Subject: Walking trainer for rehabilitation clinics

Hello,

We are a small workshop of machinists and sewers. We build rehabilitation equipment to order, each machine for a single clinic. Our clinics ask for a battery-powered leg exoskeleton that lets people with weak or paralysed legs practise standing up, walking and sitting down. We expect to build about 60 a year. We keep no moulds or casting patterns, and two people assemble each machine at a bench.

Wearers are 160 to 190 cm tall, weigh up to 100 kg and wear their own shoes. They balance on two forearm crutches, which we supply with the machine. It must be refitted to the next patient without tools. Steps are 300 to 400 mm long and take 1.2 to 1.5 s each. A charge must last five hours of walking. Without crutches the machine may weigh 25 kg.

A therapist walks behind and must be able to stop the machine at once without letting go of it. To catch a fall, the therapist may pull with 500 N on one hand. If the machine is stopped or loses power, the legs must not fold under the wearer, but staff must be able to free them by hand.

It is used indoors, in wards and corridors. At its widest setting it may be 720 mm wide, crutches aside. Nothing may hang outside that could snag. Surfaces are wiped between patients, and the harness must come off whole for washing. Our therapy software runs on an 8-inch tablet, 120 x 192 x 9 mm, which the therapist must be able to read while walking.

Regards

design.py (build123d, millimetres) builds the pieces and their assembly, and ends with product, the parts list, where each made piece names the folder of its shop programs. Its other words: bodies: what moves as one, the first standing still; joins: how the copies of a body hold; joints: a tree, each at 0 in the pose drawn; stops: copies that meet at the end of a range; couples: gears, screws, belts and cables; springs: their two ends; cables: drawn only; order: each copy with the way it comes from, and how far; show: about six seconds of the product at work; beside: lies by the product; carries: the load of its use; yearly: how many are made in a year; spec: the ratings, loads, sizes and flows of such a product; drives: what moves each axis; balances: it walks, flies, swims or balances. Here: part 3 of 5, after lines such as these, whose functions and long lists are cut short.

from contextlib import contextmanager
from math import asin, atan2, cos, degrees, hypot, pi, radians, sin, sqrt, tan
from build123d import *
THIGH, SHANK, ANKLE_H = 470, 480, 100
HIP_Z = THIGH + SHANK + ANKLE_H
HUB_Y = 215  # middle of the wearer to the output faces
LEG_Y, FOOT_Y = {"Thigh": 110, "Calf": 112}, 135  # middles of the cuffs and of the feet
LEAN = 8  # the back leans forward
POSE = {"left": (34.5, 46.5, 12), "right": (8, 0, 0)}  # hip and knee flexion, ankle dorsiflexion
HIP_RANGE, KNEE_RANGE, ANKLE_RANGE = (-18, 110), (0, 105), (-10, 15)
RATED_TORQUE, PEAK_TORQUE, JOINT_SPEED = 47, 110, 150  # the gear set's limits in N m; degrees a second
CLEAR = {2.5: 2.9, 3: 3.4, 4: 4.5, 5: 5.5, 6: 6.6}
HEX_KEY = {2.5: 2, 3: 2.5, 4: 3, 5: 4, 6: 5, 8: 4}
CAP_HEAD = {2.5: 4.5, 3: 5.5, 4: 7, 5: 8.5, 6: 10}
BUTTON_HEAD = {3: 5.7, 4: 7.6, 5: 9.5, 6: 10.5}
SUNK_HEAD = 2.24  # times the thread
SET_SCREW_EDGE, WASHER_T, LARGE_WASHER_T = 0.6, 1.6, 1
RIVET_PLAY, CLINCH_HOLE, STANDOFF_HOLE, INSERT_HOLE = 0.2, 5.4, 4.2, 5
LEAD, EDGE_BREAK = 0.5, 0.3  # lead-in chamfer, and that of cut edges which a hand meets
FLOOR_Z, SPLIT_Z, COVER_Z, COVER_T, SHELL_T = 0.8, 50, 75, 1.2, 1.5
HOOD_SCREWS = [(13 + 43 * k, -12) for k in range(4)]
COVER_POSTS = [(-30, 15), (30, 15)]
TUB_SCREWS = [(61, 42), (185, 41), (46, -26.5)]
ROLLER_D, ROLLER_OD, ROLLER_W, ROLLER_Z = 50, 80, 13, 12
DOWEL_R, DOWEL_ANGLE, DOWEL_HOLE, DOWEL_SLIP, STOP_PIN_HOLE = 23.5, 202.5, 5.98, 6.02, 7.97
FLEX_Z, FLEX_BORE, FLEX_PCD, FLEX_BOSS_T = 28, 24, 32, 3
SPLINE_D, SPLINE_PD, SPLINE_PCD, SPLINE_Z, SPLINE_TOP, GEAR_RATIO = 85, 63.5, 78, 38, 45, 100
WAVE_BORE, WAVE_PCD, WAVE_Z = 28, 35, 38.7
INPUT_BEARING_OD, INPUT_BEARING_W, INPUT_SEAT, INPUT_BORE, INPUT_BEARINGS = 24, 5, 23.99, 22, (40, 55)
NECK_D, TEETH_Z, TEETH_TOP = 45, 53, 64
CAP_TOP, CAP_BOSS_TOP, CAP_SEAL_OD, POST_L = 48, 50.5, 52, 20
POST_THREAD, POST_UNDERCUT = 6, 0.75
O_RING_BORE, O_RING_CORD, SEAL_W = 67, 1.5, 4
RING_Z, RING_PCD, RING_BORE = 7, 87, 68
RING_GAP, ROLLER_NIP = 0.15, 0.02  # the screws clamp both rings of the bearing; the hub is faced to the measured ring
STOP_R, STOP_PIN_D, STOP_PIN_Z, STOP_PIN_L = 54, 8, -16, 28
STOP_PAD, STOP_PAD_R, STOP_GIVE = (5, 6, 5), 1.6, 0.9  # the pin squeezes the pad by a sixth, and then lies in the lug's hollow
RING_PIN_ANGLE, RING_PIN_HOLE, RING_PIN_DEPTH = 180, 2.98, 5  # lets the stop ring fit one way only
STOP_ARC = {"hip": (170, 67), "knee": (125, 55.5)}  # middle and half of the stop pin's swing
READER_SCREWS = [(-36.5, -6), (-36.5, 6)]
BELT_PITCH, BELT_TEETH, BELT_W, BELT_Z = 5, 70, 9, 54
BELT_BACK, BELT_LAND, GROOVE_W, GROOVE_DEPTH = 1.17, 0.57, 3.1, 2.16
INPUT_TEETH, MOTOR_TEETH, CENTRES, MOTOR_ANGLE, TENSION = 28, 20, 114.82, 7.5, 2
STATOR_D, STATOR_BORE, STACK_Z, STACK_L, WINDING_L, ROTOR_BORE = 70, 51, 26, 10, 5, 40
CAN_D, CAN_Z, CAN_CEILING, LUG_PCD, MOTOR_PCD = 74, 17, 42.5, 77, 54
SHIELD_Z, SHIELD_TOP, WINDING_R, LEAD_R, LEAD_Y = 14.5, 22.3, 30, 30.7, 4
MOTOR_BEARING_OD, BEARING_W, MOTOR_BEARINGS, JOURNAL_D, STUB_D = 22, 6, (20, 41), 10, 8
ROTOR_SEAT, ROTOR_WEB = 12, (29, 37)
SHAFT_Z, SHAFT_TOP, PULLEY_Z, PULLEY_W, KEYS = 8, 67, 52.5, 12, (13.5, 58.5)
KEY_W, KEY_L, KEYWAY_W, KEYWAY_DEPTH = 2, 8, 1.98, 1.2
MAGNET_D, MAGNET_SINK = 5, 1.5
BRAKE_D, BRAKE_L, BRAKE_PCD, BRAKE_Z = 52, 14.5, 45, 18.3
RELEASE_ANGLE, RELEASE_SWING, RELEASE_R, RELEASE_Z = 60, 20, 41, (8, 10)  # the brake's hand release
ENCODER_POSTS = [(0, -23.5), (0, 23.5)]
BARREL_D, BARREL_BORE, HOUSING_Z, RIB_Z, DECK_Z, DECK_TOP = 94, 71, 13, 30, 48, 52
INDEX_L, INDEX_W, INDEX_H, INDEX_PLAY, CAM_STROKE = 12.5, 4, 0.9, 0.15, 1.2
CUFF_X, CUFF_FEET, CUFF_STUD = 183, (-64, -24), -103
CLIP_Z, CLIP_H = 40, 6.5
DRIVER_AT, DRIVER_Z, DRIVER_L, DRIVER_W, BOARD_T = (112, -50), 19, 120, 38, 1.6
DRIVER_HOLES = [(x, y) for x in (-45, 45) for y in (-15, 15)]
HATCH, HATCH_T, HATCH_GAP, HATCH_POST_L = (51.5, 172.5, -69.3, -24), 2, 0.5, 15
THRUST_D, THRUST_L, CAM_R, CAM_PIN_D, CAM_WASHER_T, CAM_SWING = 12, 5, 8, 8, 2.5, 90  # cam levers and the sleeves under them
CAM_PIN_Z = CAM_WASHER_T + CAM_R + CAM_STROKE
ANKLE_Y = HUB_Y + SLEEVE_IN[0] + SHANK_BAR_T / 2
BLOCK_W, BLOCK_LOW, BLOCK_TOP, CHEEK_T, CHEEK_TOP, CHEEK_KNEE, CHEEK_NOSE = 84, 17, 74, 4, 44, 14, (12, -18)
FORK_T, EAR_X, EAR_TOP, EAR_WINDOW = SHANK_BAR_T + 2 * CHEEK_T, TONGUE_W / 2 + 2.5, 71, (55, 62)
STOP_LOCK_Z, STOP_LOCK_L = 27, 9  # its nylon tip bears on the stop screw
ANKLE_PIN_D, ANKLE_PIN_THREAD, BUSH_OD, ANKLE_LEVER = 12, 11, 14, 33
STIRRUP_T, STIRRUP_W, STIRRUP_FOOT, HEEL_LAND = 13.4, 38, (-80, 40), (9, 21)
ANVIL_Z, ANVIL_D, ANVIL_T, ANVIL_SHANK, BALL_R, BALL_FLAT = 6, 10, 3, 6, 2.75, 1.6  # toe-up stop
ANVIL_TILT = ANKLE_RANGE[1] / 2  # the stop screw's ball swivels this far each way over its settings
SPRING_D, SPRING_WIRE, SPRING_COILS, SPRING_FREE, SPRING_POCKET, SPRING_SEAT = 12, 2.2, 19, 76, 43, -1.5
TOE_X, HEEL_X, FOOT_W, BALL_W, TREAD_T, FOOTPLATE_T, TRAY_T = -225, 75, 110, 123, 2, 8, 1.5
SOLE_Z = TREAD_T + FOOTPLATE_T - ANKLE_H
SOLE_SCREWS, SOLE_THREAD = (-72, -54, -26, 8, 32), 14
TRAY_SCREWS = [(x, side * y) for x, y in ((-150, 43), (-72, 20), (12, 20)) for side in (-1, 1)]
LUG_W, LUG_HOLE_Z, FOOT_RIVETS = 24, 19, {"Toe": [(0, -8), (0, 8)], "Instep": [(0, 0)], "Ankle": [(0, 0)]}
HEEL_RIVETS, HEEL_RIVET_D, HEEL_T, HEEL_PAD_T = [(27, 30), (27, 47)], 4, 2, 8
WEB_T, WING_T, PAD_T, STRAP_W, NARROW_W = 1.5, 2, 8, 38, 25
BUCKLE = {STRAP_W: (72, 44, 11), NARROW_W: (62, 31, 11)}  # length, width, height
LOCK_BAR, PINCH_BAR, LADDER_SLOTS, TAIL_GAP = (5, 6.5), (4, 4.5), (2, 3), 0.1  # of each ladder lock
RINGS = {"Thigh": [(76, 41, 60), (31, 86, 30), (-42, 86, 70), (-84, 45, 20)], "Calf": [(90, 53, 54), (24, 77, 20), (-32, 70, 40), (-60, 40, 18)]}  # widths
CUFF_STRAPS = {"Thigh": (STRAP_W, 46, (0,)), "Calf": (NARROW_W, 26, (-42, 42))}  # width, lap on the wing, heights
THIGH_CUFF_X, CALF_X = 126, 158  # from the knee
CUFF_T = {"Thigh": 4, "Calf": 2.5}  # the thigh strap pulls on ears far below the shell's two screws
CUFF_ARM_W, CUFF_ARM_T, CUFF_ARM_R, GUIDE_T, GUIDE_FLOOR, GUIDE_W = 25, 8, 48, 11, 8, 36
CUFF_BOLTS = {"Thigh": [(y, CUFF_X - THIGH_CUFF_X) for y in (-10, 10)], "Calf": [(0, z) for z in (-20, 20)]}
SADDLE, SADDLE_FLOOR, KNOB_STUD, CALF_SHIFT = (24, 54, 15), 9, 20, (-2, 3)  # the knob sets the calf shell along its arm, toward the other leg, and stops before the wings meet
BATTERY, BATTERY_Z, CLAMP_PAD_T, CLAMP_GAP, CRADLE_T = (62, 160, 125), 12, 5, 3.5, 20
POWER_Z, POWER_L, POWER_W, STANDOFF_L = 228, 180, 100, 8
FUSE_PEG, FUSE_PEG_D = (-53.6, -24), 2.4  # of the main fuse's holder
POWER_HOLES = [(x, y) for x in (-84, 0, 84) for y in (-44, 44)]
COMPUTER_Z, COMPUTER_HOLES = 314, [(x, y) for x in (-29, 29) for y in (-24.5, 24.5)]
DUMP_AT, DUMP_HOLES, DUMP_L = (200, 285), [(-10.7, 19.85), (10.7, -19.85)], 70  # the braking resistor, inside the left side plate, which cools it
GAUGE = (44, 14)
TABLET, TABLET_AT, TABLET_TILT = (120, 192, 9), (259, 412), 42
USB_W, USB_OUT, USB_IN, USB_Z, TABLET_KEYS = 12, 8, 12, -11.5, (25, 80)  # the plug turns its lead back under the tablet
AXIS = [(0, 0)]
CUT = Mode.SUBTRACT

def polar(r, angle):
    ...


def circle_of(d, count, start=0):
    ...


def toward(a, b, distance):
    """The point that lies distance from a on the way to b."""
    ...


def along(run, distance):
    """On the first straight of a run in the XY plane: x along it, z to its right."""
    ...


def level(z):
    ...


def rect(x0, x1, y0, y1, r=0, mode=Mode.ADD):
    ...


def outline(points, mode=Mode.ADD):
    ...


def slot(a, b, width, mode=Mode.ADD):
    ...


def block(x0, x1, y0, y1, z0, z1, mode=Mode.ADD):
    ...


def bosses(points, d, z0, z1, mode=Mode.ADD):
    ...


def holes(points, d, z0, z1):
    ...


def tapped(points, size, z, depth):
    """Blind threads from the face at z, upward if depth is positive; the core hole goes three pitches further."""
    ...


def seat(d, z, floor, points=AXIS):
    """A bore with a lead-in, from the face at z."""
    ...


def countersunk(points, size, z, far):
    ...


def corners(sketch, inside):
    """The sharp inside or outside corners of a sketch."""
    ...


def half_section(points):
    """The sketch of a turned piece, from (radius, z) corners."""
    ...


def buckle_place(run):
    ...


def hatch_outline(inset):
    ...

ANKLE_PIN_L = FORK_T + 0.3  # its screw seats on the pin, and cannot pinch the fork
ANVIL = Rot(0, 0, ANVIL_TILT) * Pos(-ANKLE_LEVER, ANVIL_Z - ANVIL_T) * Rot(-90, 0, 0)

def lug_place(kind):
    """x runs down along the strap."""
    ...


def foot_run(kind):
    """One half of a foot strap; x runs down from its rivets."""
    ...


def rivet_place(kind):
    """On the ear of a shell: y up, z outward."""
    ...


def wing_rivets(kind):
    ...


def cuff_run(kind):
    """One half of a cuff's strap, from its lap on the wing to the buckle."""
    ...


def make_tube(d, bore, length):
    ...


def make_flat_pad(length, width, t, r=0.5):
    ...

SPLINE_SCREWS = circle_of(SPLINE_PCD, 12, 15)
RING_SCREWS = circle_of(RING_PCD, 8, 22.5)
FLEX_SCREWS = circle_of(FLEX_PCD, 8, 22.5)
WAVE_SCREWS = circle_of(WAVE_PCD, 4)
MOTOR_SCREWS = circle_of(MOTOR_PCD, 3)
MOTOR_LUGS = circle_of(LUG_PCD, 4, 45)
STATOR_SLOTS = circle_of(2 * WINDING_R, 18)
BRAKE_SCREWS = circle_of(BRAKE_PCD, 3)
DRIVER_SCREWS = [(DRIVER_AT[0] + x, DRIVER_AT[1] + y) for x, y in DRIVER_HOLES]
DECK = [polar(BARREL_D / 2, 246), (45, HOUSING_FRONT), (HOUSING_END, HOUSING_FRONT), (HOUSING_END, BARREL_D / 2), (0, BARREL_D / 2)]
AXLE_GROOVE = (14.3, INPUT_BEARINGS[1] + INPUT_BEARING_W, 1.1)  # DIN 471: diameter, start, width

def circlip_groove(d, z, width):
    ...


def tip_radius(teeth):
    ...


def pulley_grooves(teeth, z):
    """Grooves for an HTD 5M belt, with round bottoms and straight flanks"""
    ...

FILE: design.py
def make_gear_cap():
    with BuildPart() as cap:
        bosses(AXIS, SPLINE_D - 0.08, SPLINE_TOP, CAP_TOP)
        with BuildSketch(level(CAP_TOP)) as boss:
            Circle(CAP_SEAL_OD / 2 + 2.5)
            for post in COVER_POSTS:
                slot((0, 0), post, 8)
            fillet(corners(boss, inside=True), 4.5)
        extrude(amount=CAP_BOSS_TOP - CAP_TOP)
        bosses(COVER_POSTS, 8, CAP_BOSS_TOP, COVER_Z - POST_L)
        holes(AXIS, NECK_D + 3, SPLINE_TOP, CAP_BOSS_TOP)
        holes(AXIS, SPLINE_PD + 0.5, SPLINE_TOP, SPLINE_TOP + 0.5)  # clears the flexspline's rim
        seat(CAP_SEAL_OD, CAP_BOSS_TOP, CAP_BOSS_TOP - SEAL_W)
        with BuildSketch(level(SPLINE_TOP)):  # O-ring groove
            Circle(O_RING_BORE / 2 + 1.9)
            Circle(O_RING_BORE / 2 - 0.3, mode=CUT)
        extrude(amount=0.8 * O_RING_CORD, mode=CUT)
        holes(SPLINE_SCREWS, CLEAR[3], SPLINE_TOP, CAP_TOP)
        tapped(COVER_POSTS, 3, COVER_Z - POST_L, -5.5)
    return cap.part


def make_stop_ring(joint):
    """Clamps the bearing's outer ring and carries the lip seal; the stop pin swings between its two lugs."""
    middle, half = STOP_ARC[joint]
    with BuildPart() as ring:
        with BuildSketch(level(RING_Z)) as plate:
            Circle(BARREL_D / 2 + 1)
            for side in (-1, 1):
                with Locations(Rot(0, 0, side * half)):
                    rect(0, STOP_R + 9.5, side * 2.5, side * 19)
            fillet(corners(plate, inside=True), STOP_PAD_R)
            fillet(corners(plate, inside=False), 2)
            for side in (-1, 1):  # the pin's hollow, and the pad's pocket behind it
                with Locations(Rot(0, 0, side * half) * Pos(STOP_R, 0)):
                    rect(-STOP_PAD[0] / 2, STOP_PAD[0] / 2, 0, side * (STOP_PIN_D / 2 + STOP_PAD[1]), STOP_PAD_R, CUT)
                    with Locations((0, side * STOP_GIVE)):
                        Circle(STOP_PIN_D / 2 + 0.05, mode=CUT)
        extrude(amount=HOUSING_Z - RING_GAP - RING_Z)
        holes(AXIS, RING_BORE - 4, RING_Z, HOUSING_Z)
        holes(AXIS, ROLLER_OD + 0.08, ROLLER_Z, HOUSING_Z)
        seat(RING_BORE, ROLLER_Z, RING_Z + 0.8)
        countersunk(RING_SCREWS, 3, RING_Z, HOUSING_Z)
        holes(READER_SCREWS, 3, RING_Z, HOUSING_Z)
        holes([polar(RING_PCD / 2, hand * (RING_PIN_ANGLE - middle)) for hand in (-1, 1)], CLEAR[3], RING_Z, HOUSING_Z)
    return ring.part


def make_stop_pad():
    return make_flat_pad(*STOP_PAD, STOP_PAD_R)


def motor_outline(z):
    with BuildSketch(level(z)) as shape:
        Circle(CAN_D / 2)
        with Locations(*MOTOR_LUGS):
            Circle(4)
        fillet(corners(shape, inside=True), 5.5)
    return shape.sketch


def make_motor_can():
    shoulder = STACK_Z + STACK_L
    with BuildPart() as can:
        extrude(motor_outline(CAN_Z), DECK_Z - CAN_Z)
        seat(STATOR_D + 0.05, CAN_Z, shoulder)
        holes(AXIS, STATOR_D - 2.4, shoulder, CAN_CEILING)
        holes([polar(24, angle) for angle in (-45, 45, 180)], 16, CAN_CEILING, DECK_Z - 1.5)  # lightening pockets, closed against belt dust
        bosses(AXIS, MOTOR_BEARING_OD + 6, MOTOR_BEARINGS[1], DECK_Z)
        seat(MOTOR_BEARING_OD, MOTOR_BEARINGS[1], MOTOR_BEARINGS[1] + BEARING_W)
        holes(AXIS, MOTOR_BEARING_OD - 3, CAN_CEILING, DECK_Z)
        holes(MOTOR_SCREWS, 5, CAN_CEILING, DECK_Z)
        holes(ENCODER_POSTS, 3, CAN_CEILING, DECK_Z)
        tapped(MOTOR_LUGS, 3, CAN_Z, 7)
    return can.part


def make_end_shield():
    top = MOTOR_BEARINGS[0] + BEARING_W
    with BuildPart() as shield:
        extrude(motor_outline(SHIELD_Z), CAN_Z - SHIELD_Z)
        with BuildSketch(level(CAN_Z)):  # pilot in the can
            Circle(STATOR_D / 2)
            Circle(STATOR_D / 2 - 1.5, mode=CUT)
        extrude(amount=2)
        bosses(AXIS, BRAKE_D + 4, CAN_Z, BRAKE_Z + 1.2)
        bosses(AXIS, STATOR_BORE, CAN_Z, SHIELD_TOP)
        bosses(AXIS, MOTOR_BEARING_OD + 6, SHIELD_TOP, top)
        holes(AXIS, BRAKE_D + 1, SHIELD_Z, BRAKE_Z)
        seat(MOTOR_BEARING_OD, top, MOTOR_BEARINGS[0] - 0.7)  # a wave washer lies under the bearing
        holes(AXIS, MOTOR_BEARING_OD - 4, SHIELD_Z, top)
        holes(MOTOR_LUGS, CLEAR[3], SHIELD_Z, CAN_Z)
        holes(BRAKE_SCREWS, 3, BRAKE_Z, SHIELD_TOP)
        with BuildSketch(level(SHIELD_Z)):  # way out for the motor's leads
            slot((-LEAD_R, -LEAD_Y), (-LEAD_R, LEAD_Y), 4.8)
        extrude(amount=CAN_Z - SHIELD_Z, mode=CUT)
    return shield.part


SHAFT_GROOVE = (7.6, PULLEY_Z + PULLEY_W, 0.9)  # DIN 471: diameter, start, width
SHAFT_SECTION = [(0, SHAFT_Z), (STUB_D / 2 - LEAD, SHAFT_Z), (STUB_D / 2 - 0.01, SHAFT_Z + LEAD), (STUB_D / 2 - 0.01, BRAKE_Z), (JOURNAL_D / 2 - 0.3, BRAKE_Z),
                 (JOURNAL_D / 2, BRAKE_Z + LEAD), (JOURNAL_D / 2, MOTOR_BEARINGS[0] + BEARING_W), (ROTOR_SEAT / 2 - 0.2, MOTOR_BEARINGS[0] + BEARING_W),
                 (ROTOR_SEAT / 2 + 0.02, MOTOR_BEARINGS[0] + BEARING_W + 1), (ROTOR_SEAT / 2 + 0.02, ROTOR_WEB[1]), (6.8, ROTOR_WEB[1]), (6.8, MOTOR_BEARINGS[1]),
                 (JOURNAL_D / 2, MOTOR_BEARINGS[1]), (JOURNAL_D / 2, PULLEY_Z - LEAD), (JOURNAL_D / 2 - 0.3, PULLEY_Z), (STUB_D / 2 - 0.01, PULLEY_Z),
                 (STUB_D / 2 - 0.01, SHAFT_TOP - LEAD), (STUB_D / 2 - 0.3, SHAFT_TOP), (0, SHAFT_TOP)]


def make_motor_shaft():
    """Austenitic, so that it does not short the field of the encoder's diametral magnet."""
    with BuildPart() as shaft:
        revolve(half_section(SHAFT_SECTION), Axis.Z)
        circlip_groove(*SHAFT_GROOVE)
        holes(AXIS, MAGNET_D + 0.1, SHAFT_TOP - MAGNET_SINK, SHAFT_TOP)
        with BuildSketch(Plane.YZ.offset(STUB_D / 2 - KEYWAY_DEPTH)):  # DIN 6885 keyways, P9, for brake and pulley
            with Locations(*[(0, z) for z in KEYS]):
                SlotOverall(KEY_L, KEYWAY_W, rotation=90)
        extrude(amount=KEY_W, mode=CUT)
    return shaft.part


ROTOR_Z, ROTOR_TOP = STACK_Z - 2, STACK_Z + STACK_L + 2
ROTOR_HOLES, ROTOR_HOLE_D = circle_of(29, 8), 6
ROTOR_HUB_SECTION = [(ROTOR_BORE / 2 - 2, ROTOR_Z - 1), (ROTOR_BORE / 2 + 1.5, ROTOR_Z - 1), (ROTOR_BORE / 2 + 1.5, ROTOR_Z), (ROTOR_BORE / 2 - 0.02, ROTOR_Z),
                     (ROTOR_BORE / 2 - 0.02, ROTOR_TOP - LEAD), (ROTOR_BORE / 2 - LEAD, ROTOR_TOP), (ROTOR_BORE / 2 - 2, ROTOR_TOP), (ROTOR_BORE / 2 - 2, ROTOR_WEB[1]),
                     (ROTOR_SEAT / 2 + 0.3, ROTOR_WEB[1]), (ROTOR_SEAT / 2, ROTOR_WEB[1] - LEAD), (ROTOR_SEAT / 2, ROTOR_WEB[0]), (ROTOR_BORE / 2 - 2, ROTOR_WEB[0])]


def make_rotor_hub():
    with BuildPart() as hub:
        revolve(half_section(ROTOR_HUB_SECTION), Axis.Z)
        holes(ROTOR_HOLES, ROTOR_HOLE_D, *ROTOR_WEB)
    return hub.part


def make_board(length, width, screws, pegs=()):
    with BuildPart() as board:
        with BuildSketch():
            Rectangle(length, width)
        extrude(amount=BOARD_T)
        holes(screws, 3.2, 0, BOARD_T)
        for peg in pegs:
            holes([peg], FUSE_PEG_D, 0, BOARD_T)
    return board.part


def make_driver_board():
    return make_board(DRIVER_L, DRIVER_W, DRIVER_HOLES)


def make_driver_hatch():
    with BuildPart() as hatch:
        extrude(hatch_outline(HATCH_GAP), HATCH_T / 2, both=True)
        holes(DRIVER_SCREWS, CLEAR[3], -HATCH_T, HATCH_T)
    return hatch.part


def make_power_board():
    return make_board(POWER_L, POWER_W, POWER_HOLES, [FUSE_PEG])


def spring_ends(dorsiflexion):
    """The ankle spring's seats, seen from the shank."""
    low = (Rot(0, dorsiflexion, 0) * Pos(ANKLE_LEVER, 0, SPRING_SEAT)).position
    return Vector(ANKLE_LEVER, 0, low.Z + (SPRING_D / 2 + low.X - ANKLE_LEVER) * tan(radians(dorsiflexion))), Vector(ANKLE_LEVER, 0, BLOCK_LOW + SPRING_POCKET)


def make_ankle_spring(leg):
    low, high = spring_ends(POSE[leg][2])
    return make_tube(SPRING_D, SPRING_D - 2 * SPRING_WIRE, (high - low).length)

# ======== Bought parts of the drives
def make_circular_spline():
    with BuildPart() as spline:
        bosses(AXIS, SPLINE_D - 0.03, SPLINE_Z, SPLINE_TOP)
        chamfer(spline.edges().filter_by(GeomType.CIRCLE), LEAD)
        holes(AXIS, SPLINE_PD + 0.1, SPLINE_Z, SPLINE_TOP)
        holes(SPLINE_SCREWS, CLEAR[3], SPLINE_Z, SPLINE_TOP)
    return spline.part


def make_flexspline():
    r = SPLINE_PD / 2
    with BuildPart() as cup:
        revolve(half_section([(FLEX_BORE / 2, FLEX_Z), (21, FLEX_Z), (21, FLEX_Z + 1), (r - 1.5, FLEX_Z + 1), (r, FLEX_Z + 2.5), (r, SPLINE_TOP), (r - 0.6, SPLINE_TOP),
                              (r - 0.6, FLEX_Z + 3), (r - 2, FLEX_Z + 1.7), (21, FLEX_Z + 1.7), (21, FLEX_Z + FLEX_BOSS_T), (FLEX_BORE / 2, FLEX_Z + FLEX_BOSS_T)]), Axis.Z)
        holes(FLEX_SCREWS, CLEAR[5], FLEX_Z, FLEX_Z + FLEX_BOSS_T)
    return cup.part


def make_wave_generator():
    r = SPLINE_PD / 2 - 0.7
    with BuildPart() as plug:
        revolve(half_section([(WAVE_BORE / 2, WAVE_Z), (r, WAVE_Z), (r, SPLINE_TOP), (r - 2, SPLINE_TOP), (r - 2, SPLINE_TOP - 2), (r - 6, SPLINE_TOP - 2),
                              (r - 6, SPLINE_TOP), (WAVE_BORE / 2, SPLINE_TOP)]), Axis.Z)
        countersunk(WAVE_SCREWS, 3, WAVE_Z, SPLINE_TOP)
    return plug.part


def make_lip_seal(shaft, outside):
    r, big = shaft / 2, outside / 2
    with BuildPart() as seal:
        revolve(half_section([(r + 0.8, 0), (big, 0), (big, SEAL_W), (big - 1, SEAL_W), (big - 1, 1), (r + 1.6, 1), (r + 0.8, 3.5), (r, 3.5), (r, 3)]), Axis.Z)
    return seal.part


def make_o_ring():
    with BuildPart() as ring:
        Torus((O_RING_BORE + O_RING_CORD) / 2, O_RING_CORD / 2)
    return ring.part


def make_stator_stack():
    with BuildPart() as stack:
        with BuildSketch(level(STACK_Z)):
            Circle(STATOR_D / 2)
            Circle(STATOR_BORE / 2, mode=CUT)
            with PolarLocations(STATOR_BORE / 2, len(STATOR_SLOTS)):
                Rectangle(6, 1.2, mode=CUT)
        extrude(amount=STACK_L)
        holes(STATOR_SLOTS, 5.4, STACK_Z, STACK_Z + STACK_L)
    return stack.part


def make_stator_windings():
    with BuildPart() as windings:
        for z in (STACK_Z - WINDING_L, STACK_Z + STACK_L):
            bosses(AXIS, STATOR_D - 4.4, z, z + WINDING_L)
            holes(AXIS, STATOR_BORE + 2.6, z, z + WINDING_L)
        ends = windings.edges().filter_by(GeomType.CIRCLE).group_by(Axis.Z)
        chamfer(ends[0] + ends[-1], 1.6)
        bosses(STATOR_SLOTS, 5.2, STACK_Z, STACK_Z + STACK_L)
    return windings.part


def make_hall_board():
    with BuildPart() as board:
        with BuildSketch(level(STACK_Z - WINDING_L)):
            Circle(WINDING_R + 3)
            Circle(WINDING_R - 3, mode=CUT)
            rect(-STATOR_D, 0, -18, 18, mode=Mode.INTERSECT)
        extrude(amount=-1.2)
    return board.part


def make_motor_rotor():
    with BuildPart() as rotor:
        with BuildSketch(level(ROTOR_Z)):
            Circle(STATOR_BORE / 2 - 0.6)
            Circle(ROTOR_BORE / 2, mode=CUT)
            with PolarLocations(STATOR_BORE / 2, 20):
                Rectangle(6, 0.5, mode=CUT)
        extrude(amount=ROTOR_TOP - ROTOR_Z)
    return rotor.part


def keyed_bore(z0, z1):
    holes(AXIS, STUB_D, z0, z1)
    block(0, STUB_D / 2 + 1, -KEY_W / 2, KEY_W / 2, z0, z1, CUT)


def make_motor_pulley():
    with BuildPart() as pulley:
        bosses(AXIS, 2 * tip_radius(MOTOR_TEETH), PULLEY_Z, PULLEY_Z + PULLEY_W)
        extrude(pulley_grooves(MOTOR_TEETH, PULLEY_Z), PULLEY_W, mode=CUT)
        for z in (PULLEY_Z, PULLEY_Z + PULLEY_W - 1):
            bosses(AXIS, 36, z, z + 1)
        keyed_bore(PULLEY_Z, PULLEY_Z + PULLEY_W)
    return pulley.part


INPUT_R, MOTOR_R = tip_radius(INPUT_TEETH) + BELT_LAND, tip_radius(MOTOR_TEETH) + BELT_LAND
BELT_SLOPE = asin((INPUT_R - MOTOR_R) / CENTRES)


def belt_point(s, inward):
    """The point s along the pitch line from the far side of the input pulley, on the half at +y."""
    wrap, run = INPUT_R * (pi / 2 + BELT_SLOPE), CENTRES * cos(BELT_SLOPE)
    if s < wrap:
        return polar(INPUT_R - inward, 180 - degrees(s / INPUT_R))
    if s < wrap + run:
        x, y = polar(INPUT_R - inward, 90 - degrees(BELT_SLOPE))
        return x + (s - wrap) * cos(BELT_SLOPE), y - (s - wrap) * sin(BELT_SLOPE)
    x, y = polar(MOTOR_R - inward, 90 - degrees(BELT_SLOPE + (s - wrap - run) / MOTOR_R))
    return CENTRES + x, y


def make_belt():
    teeth = [belt_point(k * BELT_PITCH, 1.15) for k in range(BELT_TEETH // 2 + 1)]
    with BuildPart() as belt:
        with BuildSketch(level(BELT_Z)):
            for out, mode in ((BELT_BACK, Mode.ADD), (-BELT_LAND, CUT)):
                (ax, ay), (bx, by) = polar(INPUT_R + out, 90 - degrees(BELT_SLOPE)), polar(MOTOR_R + out, 90 - degrees(BELT_SLOPE))
                with BuildLine():
                    Line((ax, -ay), (CENTRES + bx, -by))
                    ThreePointArc((CENTRES + bx, -by), (CENTRES + MOTOR_R + out, 0), (CENTRES + bx, by))
                    Line((CENTRES + bx, by), (ax, ay))
                    ThreePointArc((ax, ay), (-INPUT_R - out, 0), (ax, -ay))
                make_face(mode=mode)
            with Locations(*teeth, *[(x, -y) for x, y in teeth[1:-1]]):
                Circle(1.4)
        extrude(amount=BELT_W)
    return belt.part


def make_brake_body():
    back = BRAKE_Z - BRAKE_L
    with BuildPart() as body:
        bosses(AXIS, BRAKE_D, BRAKE_Z - 1.5, BRAKE_Z)  # friction flange
        bosses(AXIS, BRAKE_D, back, BRAKE_Z - 4.3)  # armature and coil
        bosses(BRAKE_SCREWS, 6.8, back, BRAKE_Z)
        holes(AXIS, 16, back, BRAKE_Z)
        holes(BRAKE_SCREWS, 3.2, back, BRAKE_Z)
        holes(BRAKE_SCREWS, 6, back, back + 2.5)
        extrude(release_ring(BRAKE_D - 2, -5), RELEASE_Z[1] - RELEASE_Z[0] + 0.1, mode=CUT)
    return body.part


def release_ring(bore, gap_start):
    """A ring round the brake, open opposite its lever; a lug in the gap ends the swing."""
    with BuildSketch(level(RELEASE_Z[0])) as ring:
        Circle(BRAKE_D / 2 + 1.5)
        Circle(bore / 2, mode=CUT)
        outline(AXIS + [polar(BRAKE_D, RELEASE_ANGLE + 180 + angle) for angle in (gap_start, 5)], CUT)
    return ring.sketch


def make_brake_release():
    """Thumbed over into its detent, its cams hold the armature off without power."""
    with BuildPart() as lever:
        extrude(release_ring(BRAKE_D - 1.9, -5 - RELEASE_SWING), RELEASE_Z[1] - RELEASE_Z[0])
        with Locations(Rot(0, 0, RELEASE_ANGLE - RELEASE_SWING / 2)):
            block(BRAKE_D / 2 + 0.5, RELEASE_R + 3, -2.5, 2.5, *RELEASE_Z)
            block(RELEASE_R - 3, RELEASE_R + 3, -1.5, 1.5, 0, RELEASE_Z[0])
    return lever.part


def make_brake_rotor():
    with BuildPart() as rotor:
        bosses(AXIS, BRAKE_PCD - 8, BRAKE_Z - 4.15, BRAKE_Z - 1.65)
        bosses(AXIS, 14, SHAFT_Z + 1, BRAKE_Z)
        keyed_bore(SHAFT_Z, BRAKE_Z)
    return rotor.part


def make_motor_encoder():
    with BuildPart() as encoder:
        with BuildSketch():
            slot(*ENCODER_POSTS, 8)
            RectangleRounded(22, 24, 3)
        extrude(amount=BOARD_T)
        block(-2.5, 2.5, -2.5, 2.5, BOARD_T, BOARD_T + 1.2)
        block(6, 11, -5, 5, BOARD_T, BOARD_T + 3)
        holes(ENCODER_POSTS, 3.2, 0, BOARD_T)
    return encoder.part


def make_joint_reader():
    with BuildPart() as reader:
        with BuildSketch(level(RING_Z)):
            rect(-BARREL_D / 2, 0, -11, 11, 2)
            Circle(32.3, mode=CUT)
        extrude(amount=-3.8)
        countersunk(READER_SCREWS, 3, RING_Z - 3.8, RING_Z)
    return reader.part


def make_circlip(groove, t):
    with BuildPart() as clip:
        with BuildSketch():
            Circle(groove / 2 + 1.7)
            with Locations(polar(groove / 2 + 1.5, 155), polar(groove / 2 + 1.5, 205)):
                Circle(1.4)
                Circle(0.6, mode=CUT)
            Circle(groove / 2, mode=CUT)
            rect(-groove, 0, -0.6, 0.6, mode=CUT)
        extrude(amount=t)
    return clip.part


def make_key():
    with BuildPart() as key:
        with BuildSketch(Plane.YZ.offset(STUB_D / 2 - KEYWAY_DEPTH)):
            SlotOverall(KEY_L, KEY_W, rotation=90)
        extrude(amount=KEY_W)
    return key.part


# ======== Other bought parts
def hexagon(across, z):
    with BuildSketch(level(z)) as shape:
        RegularPolygon(across / 2, 6, major_radius=False)
    return shape.sketch


def make_cap_screw(d, length):
    with BuildPart() as screw:
        bosses(AXIS, d, -length, 0)
        bosses(AXIS, CAP_HEAD[d], 0, d)
        extrude(hexagon(HEX_KEY[d], d), -0.55 * d, mode=CUT)
    return screw.part


def make_button_screw(d, length):
    r, high = BUTTON_HEAD[d] / 2, 0.55 * d
    with BuildPart() as screw:
        with BuildSketch(Plane.XZ):
            with BuildLine():
                Polyline((0.45 * r, high), (0, high), (0, -length), (d / 2, -length), (d / 2, 0), (r, 0), (r, 0.15 * high))
                RadiusArc((r, 0.15 * high), (0.45 * r, high), -r)
            make_face()
        revolve(axis=Axis.Z)
        extrude(hexagon(0.62 * d, high), -0.6 * high, mode=CUT)
    return screw.part


def make_sunk_screw(d, length):
    r = SUNK_HEAD * d / 2
    with BuildPart() as screw:
        revolve(half_section([(0, -length), (d / 2, -length), (d / 2, d / 2 - r), (r, 0), (0, 0)]), Axis.Z)
        extrude(hexagon(0.62 * d, 0), -0.44 * d, mode=CUT)
    return screw.part


def make_set_screw(d, length):
    with BuildPart() as screw:
        revolve(half_section([(0, -length), (d / 2 - SET_SCREW_EDGE, -length), (d / 2, SET_SCREW_EDGE - length), (d / 2, 0), (0, 0)]), Axis.Z)
        extrude(hexagon(HEX_KEY[d], 0), -3, mode=CUT)
    return screw.part


def make_thrust_screw(d, length):
    """z = 0 is the middle of its flattened ball, which is drawn as it lies on the anvil, in one piece with the screw"""
    with BuildPart() as screw:
        Sphere(BALL_R)
        split(bisect_by=Plane(Rot(0, ANVIL_TILT, 0)).offset(-BALL_FLAT), keep=Keep.TOP)
        revolve(half_section([(0, -0.3), (d / 2 - SET_SCREW_EDGE, -0.3), (d / 2, SET_SCREW_EDGE - 0.3), (d / 2, length - BALL_FLAT), (0, length - BALL_FLAT)]), Axis.Z)
        extrude(hexagon(HEX_KEY[d], length - BALL_FLAT), -3, mode=CUT)
    return screw.part


def make_stop_anvil():
    with BuildPart() as anvil:
        bosses(AXIS, ANVIL_SHANK, -ANVIL_SHANK, 0)
        bosses(AXIS, ANVIL_D, 0, ANVIL_T)
        chamfer(anvil.edges().group_by(Axis.Z)[0] + anvil.edges().group_by(Axis.Z)[-1], LEAD)
    return anvil.part


def make_nut(d, across, high, collar=0):
    with BuildPart() as nut:
        extrude(hexagon(across, 0), high)
        if collar:
            bosses(AXIS, across - 0.6, high, high + collar)
        holes(AXIS, d, 0, high + collar)
    return nut.part


def make_clinch_nut():
    with BuildPart() as nut:
        revolve(half_section([(2, -0.9), (CLINCH_HOLE / 2, -0.9), (CLINCH_HOLE / 2, 0), (3.95, 0), (3.95, 2), (2, 2)]), Axis.Z)
    return nut.part


def make_post(length, stud):
    with BuildPart() as post:
        bosses(AXIS, 6.5, 0, length)
        chamfer(post.edges().filter_by(GeomType.CIRCLE), 0.44)
        with BuildSketch():
            RegularPolygon(5.5 / 2, 6, major_radius=False, rotation=30)
        extrude(amount=length, mode=Mode.INTERSECT)
        holes(AXIS, 3, length - POST_THREAD, length)
        bosses(AXIS, 2.35, -POST_UNDERCUT, 0)
        bosses(AXIS, 3, -stud, -POST_UNDERCUT)
        chamfer(post.edges().group_by(Axis.Z)[0], 0.3)
    return post.part


def make_pin(d, length, edge=LEAD):
    with BuildPart() as pin:
        bosses(AXIS, d, 0, length)
        chamfer(pin.edges().filter_by(GeomType.CIRCLE), edge)
    return pin.part


def make_rivet(d, grip):
    rim, high, crown = 0.875 * d, 0.6 * d, 0.94 * d
    with BuildPart() as rivet:
        with BuildSketch(Plane.XZ):
            with BuildLine():
                Polyline((rim, 0), (d / 2, 0), (d / 2, -grip), (rim, -grip))
                RadiusArc((rim, -grip), (0, -grip - high), crown)
                Line((0, -grip - high), (0, high))
                RadiusArc((0, high), (rim, 0), crown)
            make_face()
        revolve(axis=Axis.Z)
    return rivet.part


def make_lever_stud(length):
    with BuildPart() as stud:
        bosses(AXIS, 6, -length, CAM_PIN_Z)
        with Locations(Plane.XZ):
            bosses([(0, CAM_PIN_Z)], CAM_PIN_D, -7.2, 7.2)
    return stud.part


def make_cam_handle(forked=True):
    """Closed, it points along x. Its fork lets it swing a quarter turn on the stud."""
    with BuildPart() as handle:
        with BuildSketch(Plane.XZ):
            with Locations((0, CAM_PIN_Z - CAM_STROKE)):
                Circle(CAM_R)
            outline([(0, 18.5), (18, 17), (40, 11), (60, 11), (60, 7), (39, 6.5), (16, 11), (0, 10)])
        extrude(amount=6.5, both=True)
        if forked:
            block(-CAM_R, 3, -3.1, 3.1, 0, CAM_PIN_Z + 3, CUT)
            with Locations(Plane.XZ):
                holes([(0, CAM_PIN_Z)], CAM_PIN_D + 0.06, -CAM_R, CAM_R)
    return handle.part


def make_cam_lever(length):
    """Its thrust washer bears on z = 0. Handle, washer and stud are drawn closed, as one piece"""
    handle, stud = make_cam_handle(forked=False), make_lever_stud(length)
    with BuildPart() as lever:
        add(handle)
        bosses(AXIS, 2 * CAM_R, 0, CAM_WASHER_T + 1)
        add(stud)
    return lever.part


def make_star_knob():
    with BuildPart() as knob:
        with BuildSketch(level(14)) as star:
            Circle(12.5)
            with PolarLocations(14, 6):
                Circle(4, mode=CUT)
            fillet(corners(star, inside=False), 1.5)
        extrude(amount=13)
        bosses(AXIS, 12, 0, 14)
        bosses(AXIS, 6, -KNOB_STUD, 0)
    return knob.part


def make_buckle(strap):
    """A side-release buckle with a ladder lock at each end. Its two halves are drawn closed, as one piece"""
    length, width, high = BUCKLE[strap]
    end, clear = length / 2, strap / 2 + 0.5
    bar = end - PINCH_BAR[0] - LADDER_SLOTS[0]
    body = bar - LOCK_BAR[0] - LADDER_SLOTS[1]
    half = [(end, 0), (end, 2 * WEB_T + PINCH_BAR[1]), (bar, high)]
    with BuildPart() as buckle:
        with BuildSketch():
            RectangleRounded(length, width, 2)
            with GridLocations(1, width + 10, 1, 2):
                Circle(9, mode=CUT)
        extrude(amount=high)
        with BuildSketch(Plane.XZ):
            outline(half + [(-x, z) for x, z in half[::-1]])
            rect(11, 11.8, high - 1, high, mode=CUT)
        extrude(amount=width, both=True, mode=Mode.INTERSECT)
        block(3 - body, 10, -width, width, 1.5, high - 1.5, CUT)  # room for the prongs
        for side in (-1, 1):
            block(-9, 10, side * (width / 2 - 5.5), side * (width / 2 - 1.5), 1.8, high - 1.8)
            block(side * body, side * end, -clear, clear, 0, high, CUT)
        with BuildSketch(Plane.XZ):
            for side in (-1, 1):
                rect(side * bar, side * (bar - LOCK_BAR[0]), WEB_T, WEB_T + LOCK_BAR[1], WEB_T)  # lock bar
                rect(side * end, side * (end - PINCH_BAR[0]), 2 * WEB_T, 2 * WEB_T + PINCH_BAR[1], 1)  # pinch bar, on two layers of webbing
        extrude(amount=clear, both=True)
    return buckle.part


def make_panel_part(head, high, deep):
    """A button or socket with an M16 barrel; its head seats on z = 0."""
    with BuildPart() as part:
        revolve(half_section([(0, -deep), (7, -deep), (7, -12), (8, -12), (8, 0), (head / 2, 0), (head / 2 - 1, high), (6.2, high), (6.2, high - 0.6), (0, high - 0.6)]), Axis.Z)
    return part.part


def make_stop_mushroom():
    with BuildPart() as head:
        revolve(half_section([(0, 4.4), (6, 4.4), (6, 11), (15, 13), (15, 21), (0, 21)]), Axis.Z)
        fillet(head.edges().group_by(Axis.Z)[-1], 5)
    return head.part


def make_battery():
    with BuildPart() as battery:
        Box(*BATTERY)
        fillet(battery.edges().filter_by(Axis.X), 6)
    return battery.part


def make_braking_resistor():
    with BuildPart() as resistor:
        block(-7, 7, -25, 25, 0, 15)
        for x, y in DUMP_HOLES:
            block(x - 4, x + 4, y - 5, y + 5, 0, 2)
        holes(DUMP_HOLES, 3.2, 0, 2)
        with Locations(Plane.XZ):
            bosses([(0, 8)], 3, -DUMP_L / 2, DUMP_L / 2)
    return resistor.part


def make_computer():
    with BuildPart() as computer:
        with BuildSketch():
            rect(-32.5, 52.5, -28, 28, 3)
        extrude(amount=BOARD_T)
        block(-14, 8, -11, 11, BOARD_T, 9)  # heat sink
        for y in (-18, 0, 18):  # sockets
            block(35, 54, y - 7, y + 7, BOARD_T, 16)
        block(-24, 24, -27, -22, BOARD_T, 10)
        holes(COMPUTER_HOLES, 3.2, 0, BOARD_T)
    return computer.part


def make_speaker():
    with BuildPart() as speaker:
        revolve(half_section([(0, 2), (17.4, 1), (17.4, 0), (20, 0), (20, 1.5), (16, 3.7), (8.5, 3.7), (8.5, 5.5), (0, 5.5)]), Axis.Z)
    return speaker.part


def make_charge_gauge():
    with BuildPart() as gauge:
        with BuildSketch():
            RectangleRounded(GAUGE[0] + 6, GAUGE[1] + 6, 2)
        extrude(amount=2)
        block(-GAUGE[0] / 2, GAUGE[0] / 2, -GAUGE[1] / 2, GAUGE[1] / 2, -10, 0)
        with BuildSketch(level(2)):
            with GridLocations(8, 1, 5, 1):
                Rectangle(6, 10)
        extrude(amount=-0.6, mode=CUT)
    return gauge.part


def make_tablet():
    return make_flat_pad(*TABLET, 8)


def make_tablet_plug():
    """Drawn without the tongue that is inside the tablet"""
    with BuildPart() as plug:
        block(-USB_W / 2, USB_W / 2, 0, USB_OUT, USB_Z - 2.2, -0.3)
        block(-USB_W / 2, USB_W / 2, -USB_IN, 0, USB_Z - 2.2, USB_Z + 2.2)
    return plug.part


def make_bush():
    with BuildPart() as bush:
        revolve(half_section([(ANKLE_PIN_D / 2 + 0.02, -6), (BUSH_OD / 2, -6), (BUSH_OD / 2, 0), (10, 0), (10, 1), (ANKLE_PIN_D / 2 + 0.02, 1)]), Axis.Z)
    return bush.part


def make_loom_clip():
    with BuildPart() as clip:
        block(-7, 7, -7, 7, 0, 2.5)
        with Locations(Plane.YZ):
            bosses([(0, CLIP_H)], 9.4, -4, 4)
            holes([(0, CLIP_H)], 6.3, -4, 4)
        block(-4, 4, -1.3, 1.3, CLIP_H, 2 * CLIP_H, CUT)  # the wires snap in one by one
    return clip.part


def make_cable_bush(hole, flange, high):
    with BuildPart() as bush:
        bosses(AXIS, hole + 0.02, -7.5, 0)
        chamfer(bush.edges().group_by(Axis.Z)[0], LEAD)
        bosses(AXIS, flange, 0, high)
        seat(hole - 2, high, -7.5)
    return bush.part


def make_insert():
    with BuildPart() as insert:
        bosses(AXIS, INSERT_HOLE, -6, 0)
        holes(AXIS, 4, -6, 0)
    return insert.part


# ======== Places, bodies, joins and the order of assembly
# Every screw in metal that has no lock nut gets thread lock, whether its name says so or not
# The looms are no steps of the order: finished and tested, they are threaded plug first before hatches and covers go on
AT, BODIES, JOINS, ORDER = {}, {"pelvis": []}, [], []
JOINTS, STOPS, COUPLES, DRIVES, SPRINGS = [], [], [], [], []
BENCH = [ORDER]
SIDES = {"left": -1, "right": 1}
LOCKED_M4, LOCKED_M5 = "Button screw M4x8 with thread lock", "Button screw M5x10 with thread lock"
HANDS = {1: "A", -1: "B"}
X, Y, Z = Vector(1, 0, 0), Vector(0, 1, 0), Vector(0, 0, 1)
OVER, UPRIGHT = Rot(180, 0, 0), Rot(90, 0, 0)
BACK = Pos(0, 0, HIP_Z) * Rot(0, -LEAN, 0)
CASE_SIDE, CASE_FRONT = BACK * UPRIGHT, BACK * Plane.YZ.location


def spot(frame, *point):
    return [round(v, 4) for v in (frame * Pos(*point)).position]


def heading(frame, way):
    return [round(v, 6) for v in (frame * Pos(way)).position - frame.position]


def enter(piece, body, *places):
    """Lists copies of a piece on a body, and gives their names."""
    first = len(AT.setdefault(piece, [])) + 1
    names = [f"{piece}-{first + k}" for k in range(len(places))]
    AT[piece] += places
    BODIES.setdefault(body, []).extend(names)
    return names


def put(names, frame, way, travel):
    BENCH[-1].append({"put": names, "from": heading(frame, way), "travel": travel})


def fit(piece, body, place, way=Z, travel=90, **joins):
    """Puts one copy in from the given way, and joins it, for example glue=other."""
    name, = enter(piece, body, place)
    put([name], place, way, travel)
    for kind, others in joins.items():
        JOINS.extend([name, other, kind] for other in ([others] if isinstance(others, str) else others))
    return name


def fasten(piece, body, frame, points, z, way=1, travel=70, **joins):
    """Puts a pattern of fasteners in from above (way = 1) or from below."""
    names = enter(piece, body, *[frame * Pos(x, y, z) * Rot(90 - 90 * way, 0, 0) for x, y in points])
    put(names, frame, Z * way, travel)
    JOINS.extend([name, other, kind] for kind, other in joins.items() for name in names)
    return names


def bearing(kind, inner, outer, place, way):
    names = enter(f"{kind} inner ring", inner, place) + enter(f"{kind} outer ring", outer, place)
    put(names, place, way, 70)
    return names


@contextmanager
def group(name, frame, way, travel=110):
    """What is fitted inside this block is built aside, and then put on as one."""
    BENCH.append([])
    yield
    ORDER.append({"group": name, "steps": BENCH.pop()})
    put(["@" + name], frame, way, travel)


def joint(name, kind, on, moves, frame, axis, ends=None, stops=(), **more):
    JOINTS.append({"name": name, "type": kind, "on": on, "moves": moves, "at": spot(frame, 0, 0, 0), "axis": heading(frame, axis), **more})
    if ends:
        JOINTS[-1]["range"] = list(ends)
    STOPS.extend({"joint": name, "at": end, "between": list(pair)} for end, pair in zip(ends or (), stops))


def foot_raised(leg):
    """The floor is in the way of ankle and length settings until the knee is bent."""
    return {f"{leg} knee": 90 - POSE[leg][1]}


def thigh_frame(leg):
    return Pos(0, 0, HIP_Z) * Rot(0, POSE[leg][0] - LEAN, 0)


def shank_frame(leg):
    return thigh_frame(leg) * Pos(0, 0, -THIGH) * Rot(0, -POSE[leg][1], 0)


def outward(leg, z, x_way):
    return Plane((0, SIDES[leg] * HUB_Y, z), x_dir=x_way, z_dir=Y * SIDES[leg]).location


def drive_frame(leg, kind):
    """Place and hand of a drive."""
    if kind == "hip":
        return thigh_frame(leg) * outward(leg, 0, -Z), -SIDES[leg]
    return thigh_frame(leg) * outward(leg, -THIGH, Z), SIDES[leg]


def motor_frame(leg, kind):
    at, hand = drive_frame(leg, kind)
    return at * Rot(0, 0, hand * MOTOR_ANGLE) * Pos(CENTRES, 0, 0)


def driver_frame(leg, kind):
    at, hand = drive_frame(leg, kind)
    return at * Pos(DRIVER_AT[0], hand * DRIVER_AT[1], DRIVER_Z) * OVER * Rot(0, 0, 90 - 90 * hand)


def clip_place(hand):
    """On the slanting flank of a housing; x runs along the loom."""
    a, b = handed(DECK[:2], hand)
    return Plane((*toward(a, b, 10), CLIP_Z), x_dir=Z, z_dir=(Vector(b) - Vector(a)).cross(Z) * hand).location


def build_motor(name, case, at, hand):
    rotor = f"{name} motor"
    can = fit("Motor can", case, at)
    stator = enter("Stator stack", case, at) + enter("Stator windings", case, at) + enter("Hall sensors", case, at)
    put(stator, at, -Z, 50)
    JOINS.append([stator[0], can, "glue"])
    with group(f"{name} rotor", at, -Z, 80):
        shaft = fit("Motor shaft", rotor, at)
        hub = fit("Rotor hub", rotor, at, -Z, press=shaft)
        magnets = fit("Motor rotor", rotor, at, glue=hub)
        for z, way in zip(MOTOR_BEARINGS, (-Z, Z)):
            JOINS.append([bearing("Motor bearing", rotor, case, at * Pos(0, 0, z), way)[0], shaft, "press"])
        fit("Encoder magnet", rotor, at * Pos(0, 0, SHAFT_TOP - MAGNET_SINK), glue=shaft)
    fit("Wave washer", case, at * Pos(0, 0, MOTOR_BEARINGS[0] - 0.7), -Z)
    fit("End shield", case, at, -Z)
    fasten("Cap screw M3x8", case, at, MOTOR_LUGS, SHIELD_Z, -1)
    fit("Shaft key", rotor, at * Pos(0, 0, KEYS[0]), X, 4, press=shaft)
    BENCH[-1][-1] = {"put": BENCH[-1][-1]["put"], "path": [heading(at, X * 6), heading(at, Z * -40)]}
    release, brake_at = f"{name} brake release", at * Rot(0, 0, (hand - 1) * RELEASE_ANGLE)
    pair = enter("Brake release", release, brake_at) + enter("Brake body", case, brake_at)
    put(pair + enter("Brake rotor", rotor, at), at, -Z, 40)
    fasten("Cap screw M3x16", case, at, BRAKE_SCREWS, BRAKE_Z - BRAKE_L + 2.5, -1)
    joint(release, "hinge", case, release, at * Pos(0, 0, sum(RELEASE_Z) / 2), Z, (0, RELEASE_SWING), [pair] * 2, holds_by=pair)
    return stator[0], magnets, shaft


def build_drive(leg, kind, case, output, hub_at):
    """One drive without its outer cover; the output body carries the hub."""
    name, (at, hand), motor_at, driver_at = f"{leg} {kind}", drive_frame(leg, kind), motor_frame(leg, kind), driver_frame(leg, kind)
    pulley, rotor, ring_at = f"{name} input", f"{name} motor", at * Rot(0, 0, hand * STOP_ARC[kind][0])
    housing = fit(f"Drive housing {HANDS[hand]}", case, at)
    fit("Dowel 3x8", case, at * Pos(*polar(RING_PCD / 2, RING_PIN_ANGLE), HOUSING_Z + RING_PIN_DEPTH) * OVER, press=housing)
    with group(f"{name} output", at, -Z):
        hub = fit("Output hub", output, hub_at)
        bearing("Crossed roller", output, case, at * Pos(0, 0, ROLLER_Z), Z)
        fit("Hollow axle", output, hub_at)
        fit("Dowel 6x16", output, hub_at * Pos(*polar(DOWEL_R, DOWEL_ANGLE), -8), -Z, press=hub)
    with group(f"{name} stop ring", at, -Z):
        ring = fit(f"{kind.title()} stop ring", case, ring_at)
        fit("Output seal", case, ring_at * Pos(0, 0, RING_Z + 0.8), press=ring)
        for end in (-1, 1):
            pocket = ring_at * Rot(0, 0, end * STOP_ARC[kind][1]) * Pos(STOP_R, end * (STOP_PIN_D + STOP_PAD[1]) / 2, RING_Z)
            fit("Stop pad", case, pocket, Z, 20, glue=ring)
    fasten("Sunk screw M3x12", case, ring_at, RING_SCREWS, RING_Z, -1)
    fit("Encoder ring", output, hub_at * Pos(0, 0, 3), -Z, glue=hub)
    fit("Encoder reader", case, ring_at, -Z)
    fasten("Sunk screw M3x8", case, ring_at, READER_SCREWS, RING_Z - 3.8, -1)
    flexspline = fit("Flexspline", output, hub_at)
    fasten("Cap screw M5x16", output, hub_at, FLEX_SCREWS, FLEX_Z + FLEX_BOSS_T)
    spline = fit("Circular spline", case, at)
    with group(pulley, at, Z):
        wheel = fit("Input pulley", pulley, at)
        for z, way in zip(INPUT_BEARINGS, (-Z, Z)):
            JOINS.append([bearing("Input bearing", output, pulley, at * Pos(0, 0, z), way)[1], wheel, "press"])
        plug = fit("Wave generator", pulley, at, -Z)
        fasten("Sunk screw M3x12", pulley, at, WAVE_SCREWS, WAVE_Z, -1)
    fit("Circlip 15", output, hub_at * Pos(0, 0, AXLE_GROOVE[1]))
    with group(f"{name} gear cap", at, Z):
        cap = fit("Gear cap", case, at * Rot(0, 0, 90 - 90 * hand))
        fit("Input seal", case, at * Pos(0, 0, CAP_BOSS_TOP) * OVER, -Z, press=cap)
        fit("Gear cap O-ring", case, at * Pos(0, 0, SPLINE_TOP + 0.4 * O_RING_CORD), -Z)
    fasten("Cap screw M3x16", case, at, SPLINE_SCREWS, CAP_TOP)
    with group(rotor, at, -Z):
        stator, magnets, shaft = build_motor(name, case, motor_at, hand)
    fasten("Washer M5", case, motor_at, MOTOR_SCREWS, DECK_TOP)
    fasten("Cap screw M5x10", case, motor_at, MOTOR_SCREWS, DECK_TOP + 1)
    BENCH[-1].append({"put": enter("Shaft key", rotor, motor_at * Pos(0, 0, KEYS[1])), "path": [heading(motor_at, X * 6), heading(at, Z * 40)]})
    JOINS.append([BENCH[-1][-1]["put"][0], shaft, "press"])
    pinion = fit("Motor pulley", rotor, motor_at)
    fit("Circlip 8", rotor, motor_at * Pos(0, 0, SHAFT_GROOVE[1]))
    belt = enter("Belt", case, at * Rot(0, 0, hand * MOTOR_ANGLE))
    BENCH[-1].append({"put": belt, "in_place": "wound"})  # laid over both pulleys with the motor slid in, then tensioned
    fasten("Post", case, at, handed(COVER_POSTS, hand), COVER_Z - POST_L)
    fasten("Post", case, motor_at, ENCODER_POSTS, DECK_Z)
    fit("Motor encoder", case, motor_at * Pos(0, 0, DECK_Z + POST_L))
    fasten("Button screw M3x6", case, motor_at, ENCODER_POSTS, DECK_Z + POST_L + BOARD_T)
    fit("Driver board", case, driver_at)
    fasten("Hatch post", case, driver_at, DRIVER_HOLES, BOARD_T)
    fit("Loom clip", case, at * clip_place(hand), glue=housing)
    fit(f"{leg.title()} {kind} inner cover", case, at, -Z)
    fasten("Sunk screw M3x20", case, at, handed(TUB_SCREWS, hand), FLOOR_Z, -1)
    joint(pulley, "hinge", output, pulley, at * Pos(0, 0, DECK_Z), Z)
    joint(rotor, "hinge", case, rotor, motor_at * Pos(0, 0, STACK_Z), Z)
    COUPLES.append({"follows": pulley, "drive": name, "ratio": (GEAR_RATIO + 1) * SIDES[leg], "between": [plug, spline if kind == "hip" else flexspline], "unit": True})
    COUPLES.append({"follows": rotor, "drive": pulley, "between": [pinion, wheel], "belt": belt[0]})
    DRIVES.append({"joint": name, "by": [stator, magnets], "rated": RATED_TORQUE, "peak": PEAK_TORQUE, "speed": JOINT_SPEED, "brake": True})
    return housing


def handed(points, hand):
    return [(x, hand * y) for x, y in points]


def close_drive(leg, kind, case):
    """Hatch and outer cover go on once the loom is plugged in."""
    (at, hand), driver_at = drive_frame(leg, kind), driver_frame(leg, kind)
    top, screws = COVER_Z + COVER_T, handed(HOOD_SCREWS, hand)
    fit("Driver hatch", case, at * Pos(0, 0, DRIVER_Z - BOARD_T - HATCH_POST_L - HATCH_T / 2) * Rot(90 - 90 * hand, 0, 0), Z * -hand, 20)
    fasten("Button screw M3x6", case, driver_at, DRIVER_HOLES, BOARD_T + HATCH_POST_L + HATCH_T)
    with group(f"{leg} {kind} cover", at, Z):
        hood = fit(f"Motor hood {HANDS[hand]}", case, at)
        fasten("Insert M4", case, at, screws, COVER_Z, press=hood)
        cover = fit(f"{kind.title()} outer cover", case, at * Pos(0, 0, top - COVER_T / 2) * Rot(90 - 90 * hand, 0, 0), Z * hand)
        fasten(LOCKED_M4, case, at, screws, top)
        fit(f"{kind.title()} axis cap", case, at * Pos(0, 0, top), glue=cover)
    fasten("Button screw M3x6", case, at, handed(COVER_POSTS, hand), top)


def thread_strap(piece, body, place, buckle, sewn_shut=False):
    """A free end is wound round the lock bar and jams under the pinch bar, the harder the more it is pulled; lifting the buckle's end lets it out.
    A fixed end takes the same way, and is then box-stitched to itself behind the buckle."""
    name, = enter(piece, body, place)
    BENCH[-1].append({"put": [name], "in_place": "threaded"})
    JOINS.append([name, buckle, "sew" if sewn_shut else "tie"])
    return name


def build_strap(kind, body, at, run, width):
    """Two like halves on a buckle."""
    with group(f"{kind.lower()} strap {len(AT.get(f'{kind} strap', ())) // 2 + 1}", at, -X, 70):
        buckle = fit(f"Buckle {width}", body, at * buckle_place(run))
        return [thread_strap(f"{kind} strap", body, at * turn, buckle) for turn in (Rot(), OVER)]


def rivet_cloth(rivet, body, frame, points, t, **joins):
    fasten("Large washer M5", body, frame, points, t, travel=12)
    fasten(rivet, body, frame, points, t + LARGE_WASHER_T, travel=12, **joins)


def build_cuff(leg, kind, body, arm_body, at):
    """Shell, wings, straps and pads, on their arm."""
    rear, back, (width, _, heights) = RINGS[kind][0][0], at * Plane.YZ.location, CUFF_STRAPS[kind]
    shell, wings = fit(f"{kind} cuff shell", body, at), []
    for turn in (Rot(), OVER):
        wings.append(fit(f"{kind} cuff wing", body, at * turn, Y, 60))
        rivet_cloth("Long cuff rivet" if kind == "Thigh" else "Cuff rivet", body, at * turn * rivet_place(kind), wing_rivets(kind), WING_T)
    for z in heights:
        JOINS.extend([half, wing, "sew"] for half, wing in zip(build_strap(kind, body, at * Pos(0, 0, z), cuff_run(kind), width), wings))
    fit(f"{kind} cuff liner", body, at, Z, 160, glue=shell)
    fit(f"{kind} strap pad", body, at, Z, 190, glue=wings[leg == "left"])
    arm_at = at * Pos(0, 0, CUFF_X - THIGH_CUFF_X if kind == "Thigh" else 0) * Rot(90 - 90 * SIDES[leg], 0, 0)
    if kind == "Thigh":
        arm = fit("Thigh cuff arm", arm_body, arm_at, X, 220)
        fasten("Button screw M5x20", body, back, CUFF_BOLTS[kind], rear - CUFF_T[kind], -1, 40)
        fasten("Lock nut M5", body, back, CUFF_BOLTS[kind], rear + CUFF_ARM_T)
        return arm
    fit("Calf saddle", body, back * Pos(0, 0, rear))
    fasten(LOCKED_M5, body, back, CUFF_BOLTS[kind], rear - CUFF_T[kind], -1, 40)
    arm, face = fit("Calf cuff arm", arm_body, arm_at, X, 220), rear + SADDLE_FLOOR + CUFF_ARM_T
    washer, = fasten("Washer M6", body, back, AXIS, face)
    knob, = fasten("Star knob", body, back, AXIS, face + WASHER_T)
    joint(f"{leg} calf cuff width", "slide", arm_body, body, at * Pos(rear + SADDLE_FLOOR, 0, 0), Y * -SIDES[leg], CALF_SHIFT, [(knob, arm)] * 2, holds_by=[washer, arm])
    return arm

def build_foot(leg, body, ankle):
    side = SIDES[leg]
    sole, upright = ankle * Pos(0, side * FOOT_Y, SOLE_Z), ankle * Pos(0, side * ANKLE_Y, 0) * UPRIGHT
    with group(f"{leg} binding", sole, Z):
        fit("Foot tray", body, sole)
        heel = fit("Heel band", body, sole, X)
        for way in (-1, 1):
            fasten("Heel rivet", body, sole * UPRIGHT, HEEL_RIVETS, way * (FOOT_W / 2 + HEEL_T), way)
        fit("Heel pad", body, sole, Z, 120, glue=heel)
        for kind, rivets in FOOT_RIVETS.items():
            lug, run = sole * lug_place(kind), foot_run(kind)
            with group(f"{leg} padded {kind.lower()} strap", lug, -X, 70):
                halves = build_strap(kind, body, lug, run, STRAP_W)
                fit(f"{kind} pad", body, lug, X, 100, glue=halves[leg == "left"])
            for half, turn in zip(halves, (Rot(), OVER)):
                rivet_cloth("Foot rivet", body, lug * turn * along(run, run[0][0]), rivets, WEB_T, stake=half)
    plate = fit(f"{leg.title()} footplate", body, sole, -Z)
    fasten(LOCKED_M4, body, sole, TRAY_SCREWS, TRAY_T, travel=12)
    with group(f"{leg} stirrup", sole, Y * side):
        stirrup = fit("Stirrup", body, upright)
        for way in (-1, 1):
            fasten("Ankle bush", body, upright, AXIS, way * STIRRUP_T / 2, way, press=stirrup)
        fit("Stop anvil", body, upright * ANVIL, press=stirrup)
        fasten("Cap screw M3x8", body, upright * Rot(-90, 0, 0), [(ANKLE_LEVER, 0)], SPRING_SEAT)
    fasten("Sunk screw M6x20", body, sole, [(x, side * (ANKLE_Y - FOOT_Y)) for x in SOLE_SCREWS], -FOOTPLATE_T, -1)
    fit("Tread", body, sole * Pos(0, 0, -FOOTPLATE_T - TREAD_T / 2) * Rot(90 - 90 * side, 0, 0), Z * -side, glue=plate)
    return stirrup


def build_lower_shank(leg, body):
    side, foot, dorsiflexion = SIDES[leg], f"{leg} foot", POSE[leg][2]
    ankle = shank_frame(leg) * Pos(0, 0, -SHANK)
    at, face = ankle * Pos(0, side * ANKLE_Y, 0) * UPRIGHT, FORK_T / 2
    erect, (low, high) = at * Rot(-90, 0, 0), spring_ends(dorsiflexion)
    bar = fit("Shank bar", body, at)
    ball = (ANVIL_Z + BALL_FLAT) / cos(radians(ANVIL_TILT)) + ANKLE_LEVER * tan(radians(ANVIL_TILT))
    screw = fit("Ankle stop screw with nylon patch", body, erect * Pos(-ANKLE_LEVER, 0, ball), -Z)
    spring = fit(f"{leg.title()} ankle spring", body, erect * Pos(low), -Z)
    with group(foot, erect, -Z, 160):
        stirrup = build_foot(leg, foot, ankle * Rot(0, dorsiflexion, 0))
    fasten("Stop lock screw", body, at, [(-ANKLE_LEVER, STOP_LOCK_Z)], -side * (4 + STOP_LOCK_L), -side, 20)
    fit("Ankle pin", body, at * Pos(0, 0, -side * face) * Rot(90 - 90 * side, 0, 0), -Z)
    fasten("Large washer M5", body, at, AXIS, side * (ANKLE_PIN_L - face), side, 20)
    fasten(LOCKED_M5, body, at, AXIS, side * (ANKLE_PIN_L - face + 1), side, 20)
    # Nothing holds the ankle: the wearer's foot is the load that moves it, against a spring
    joint(f"{leg} ankle", "hinge", body, foot, erect, Y, [end - dorsiflexion for end in ANKLE_RANGE], [(stirrup, bar), (stirrup, screw)], holds_by="load", after=foot_raised(leg))
    SPRINGS.append({"copy": spring, "from": [foot, spot(erect, low)], "to": [body, spot(erect, high)]})
    return bar
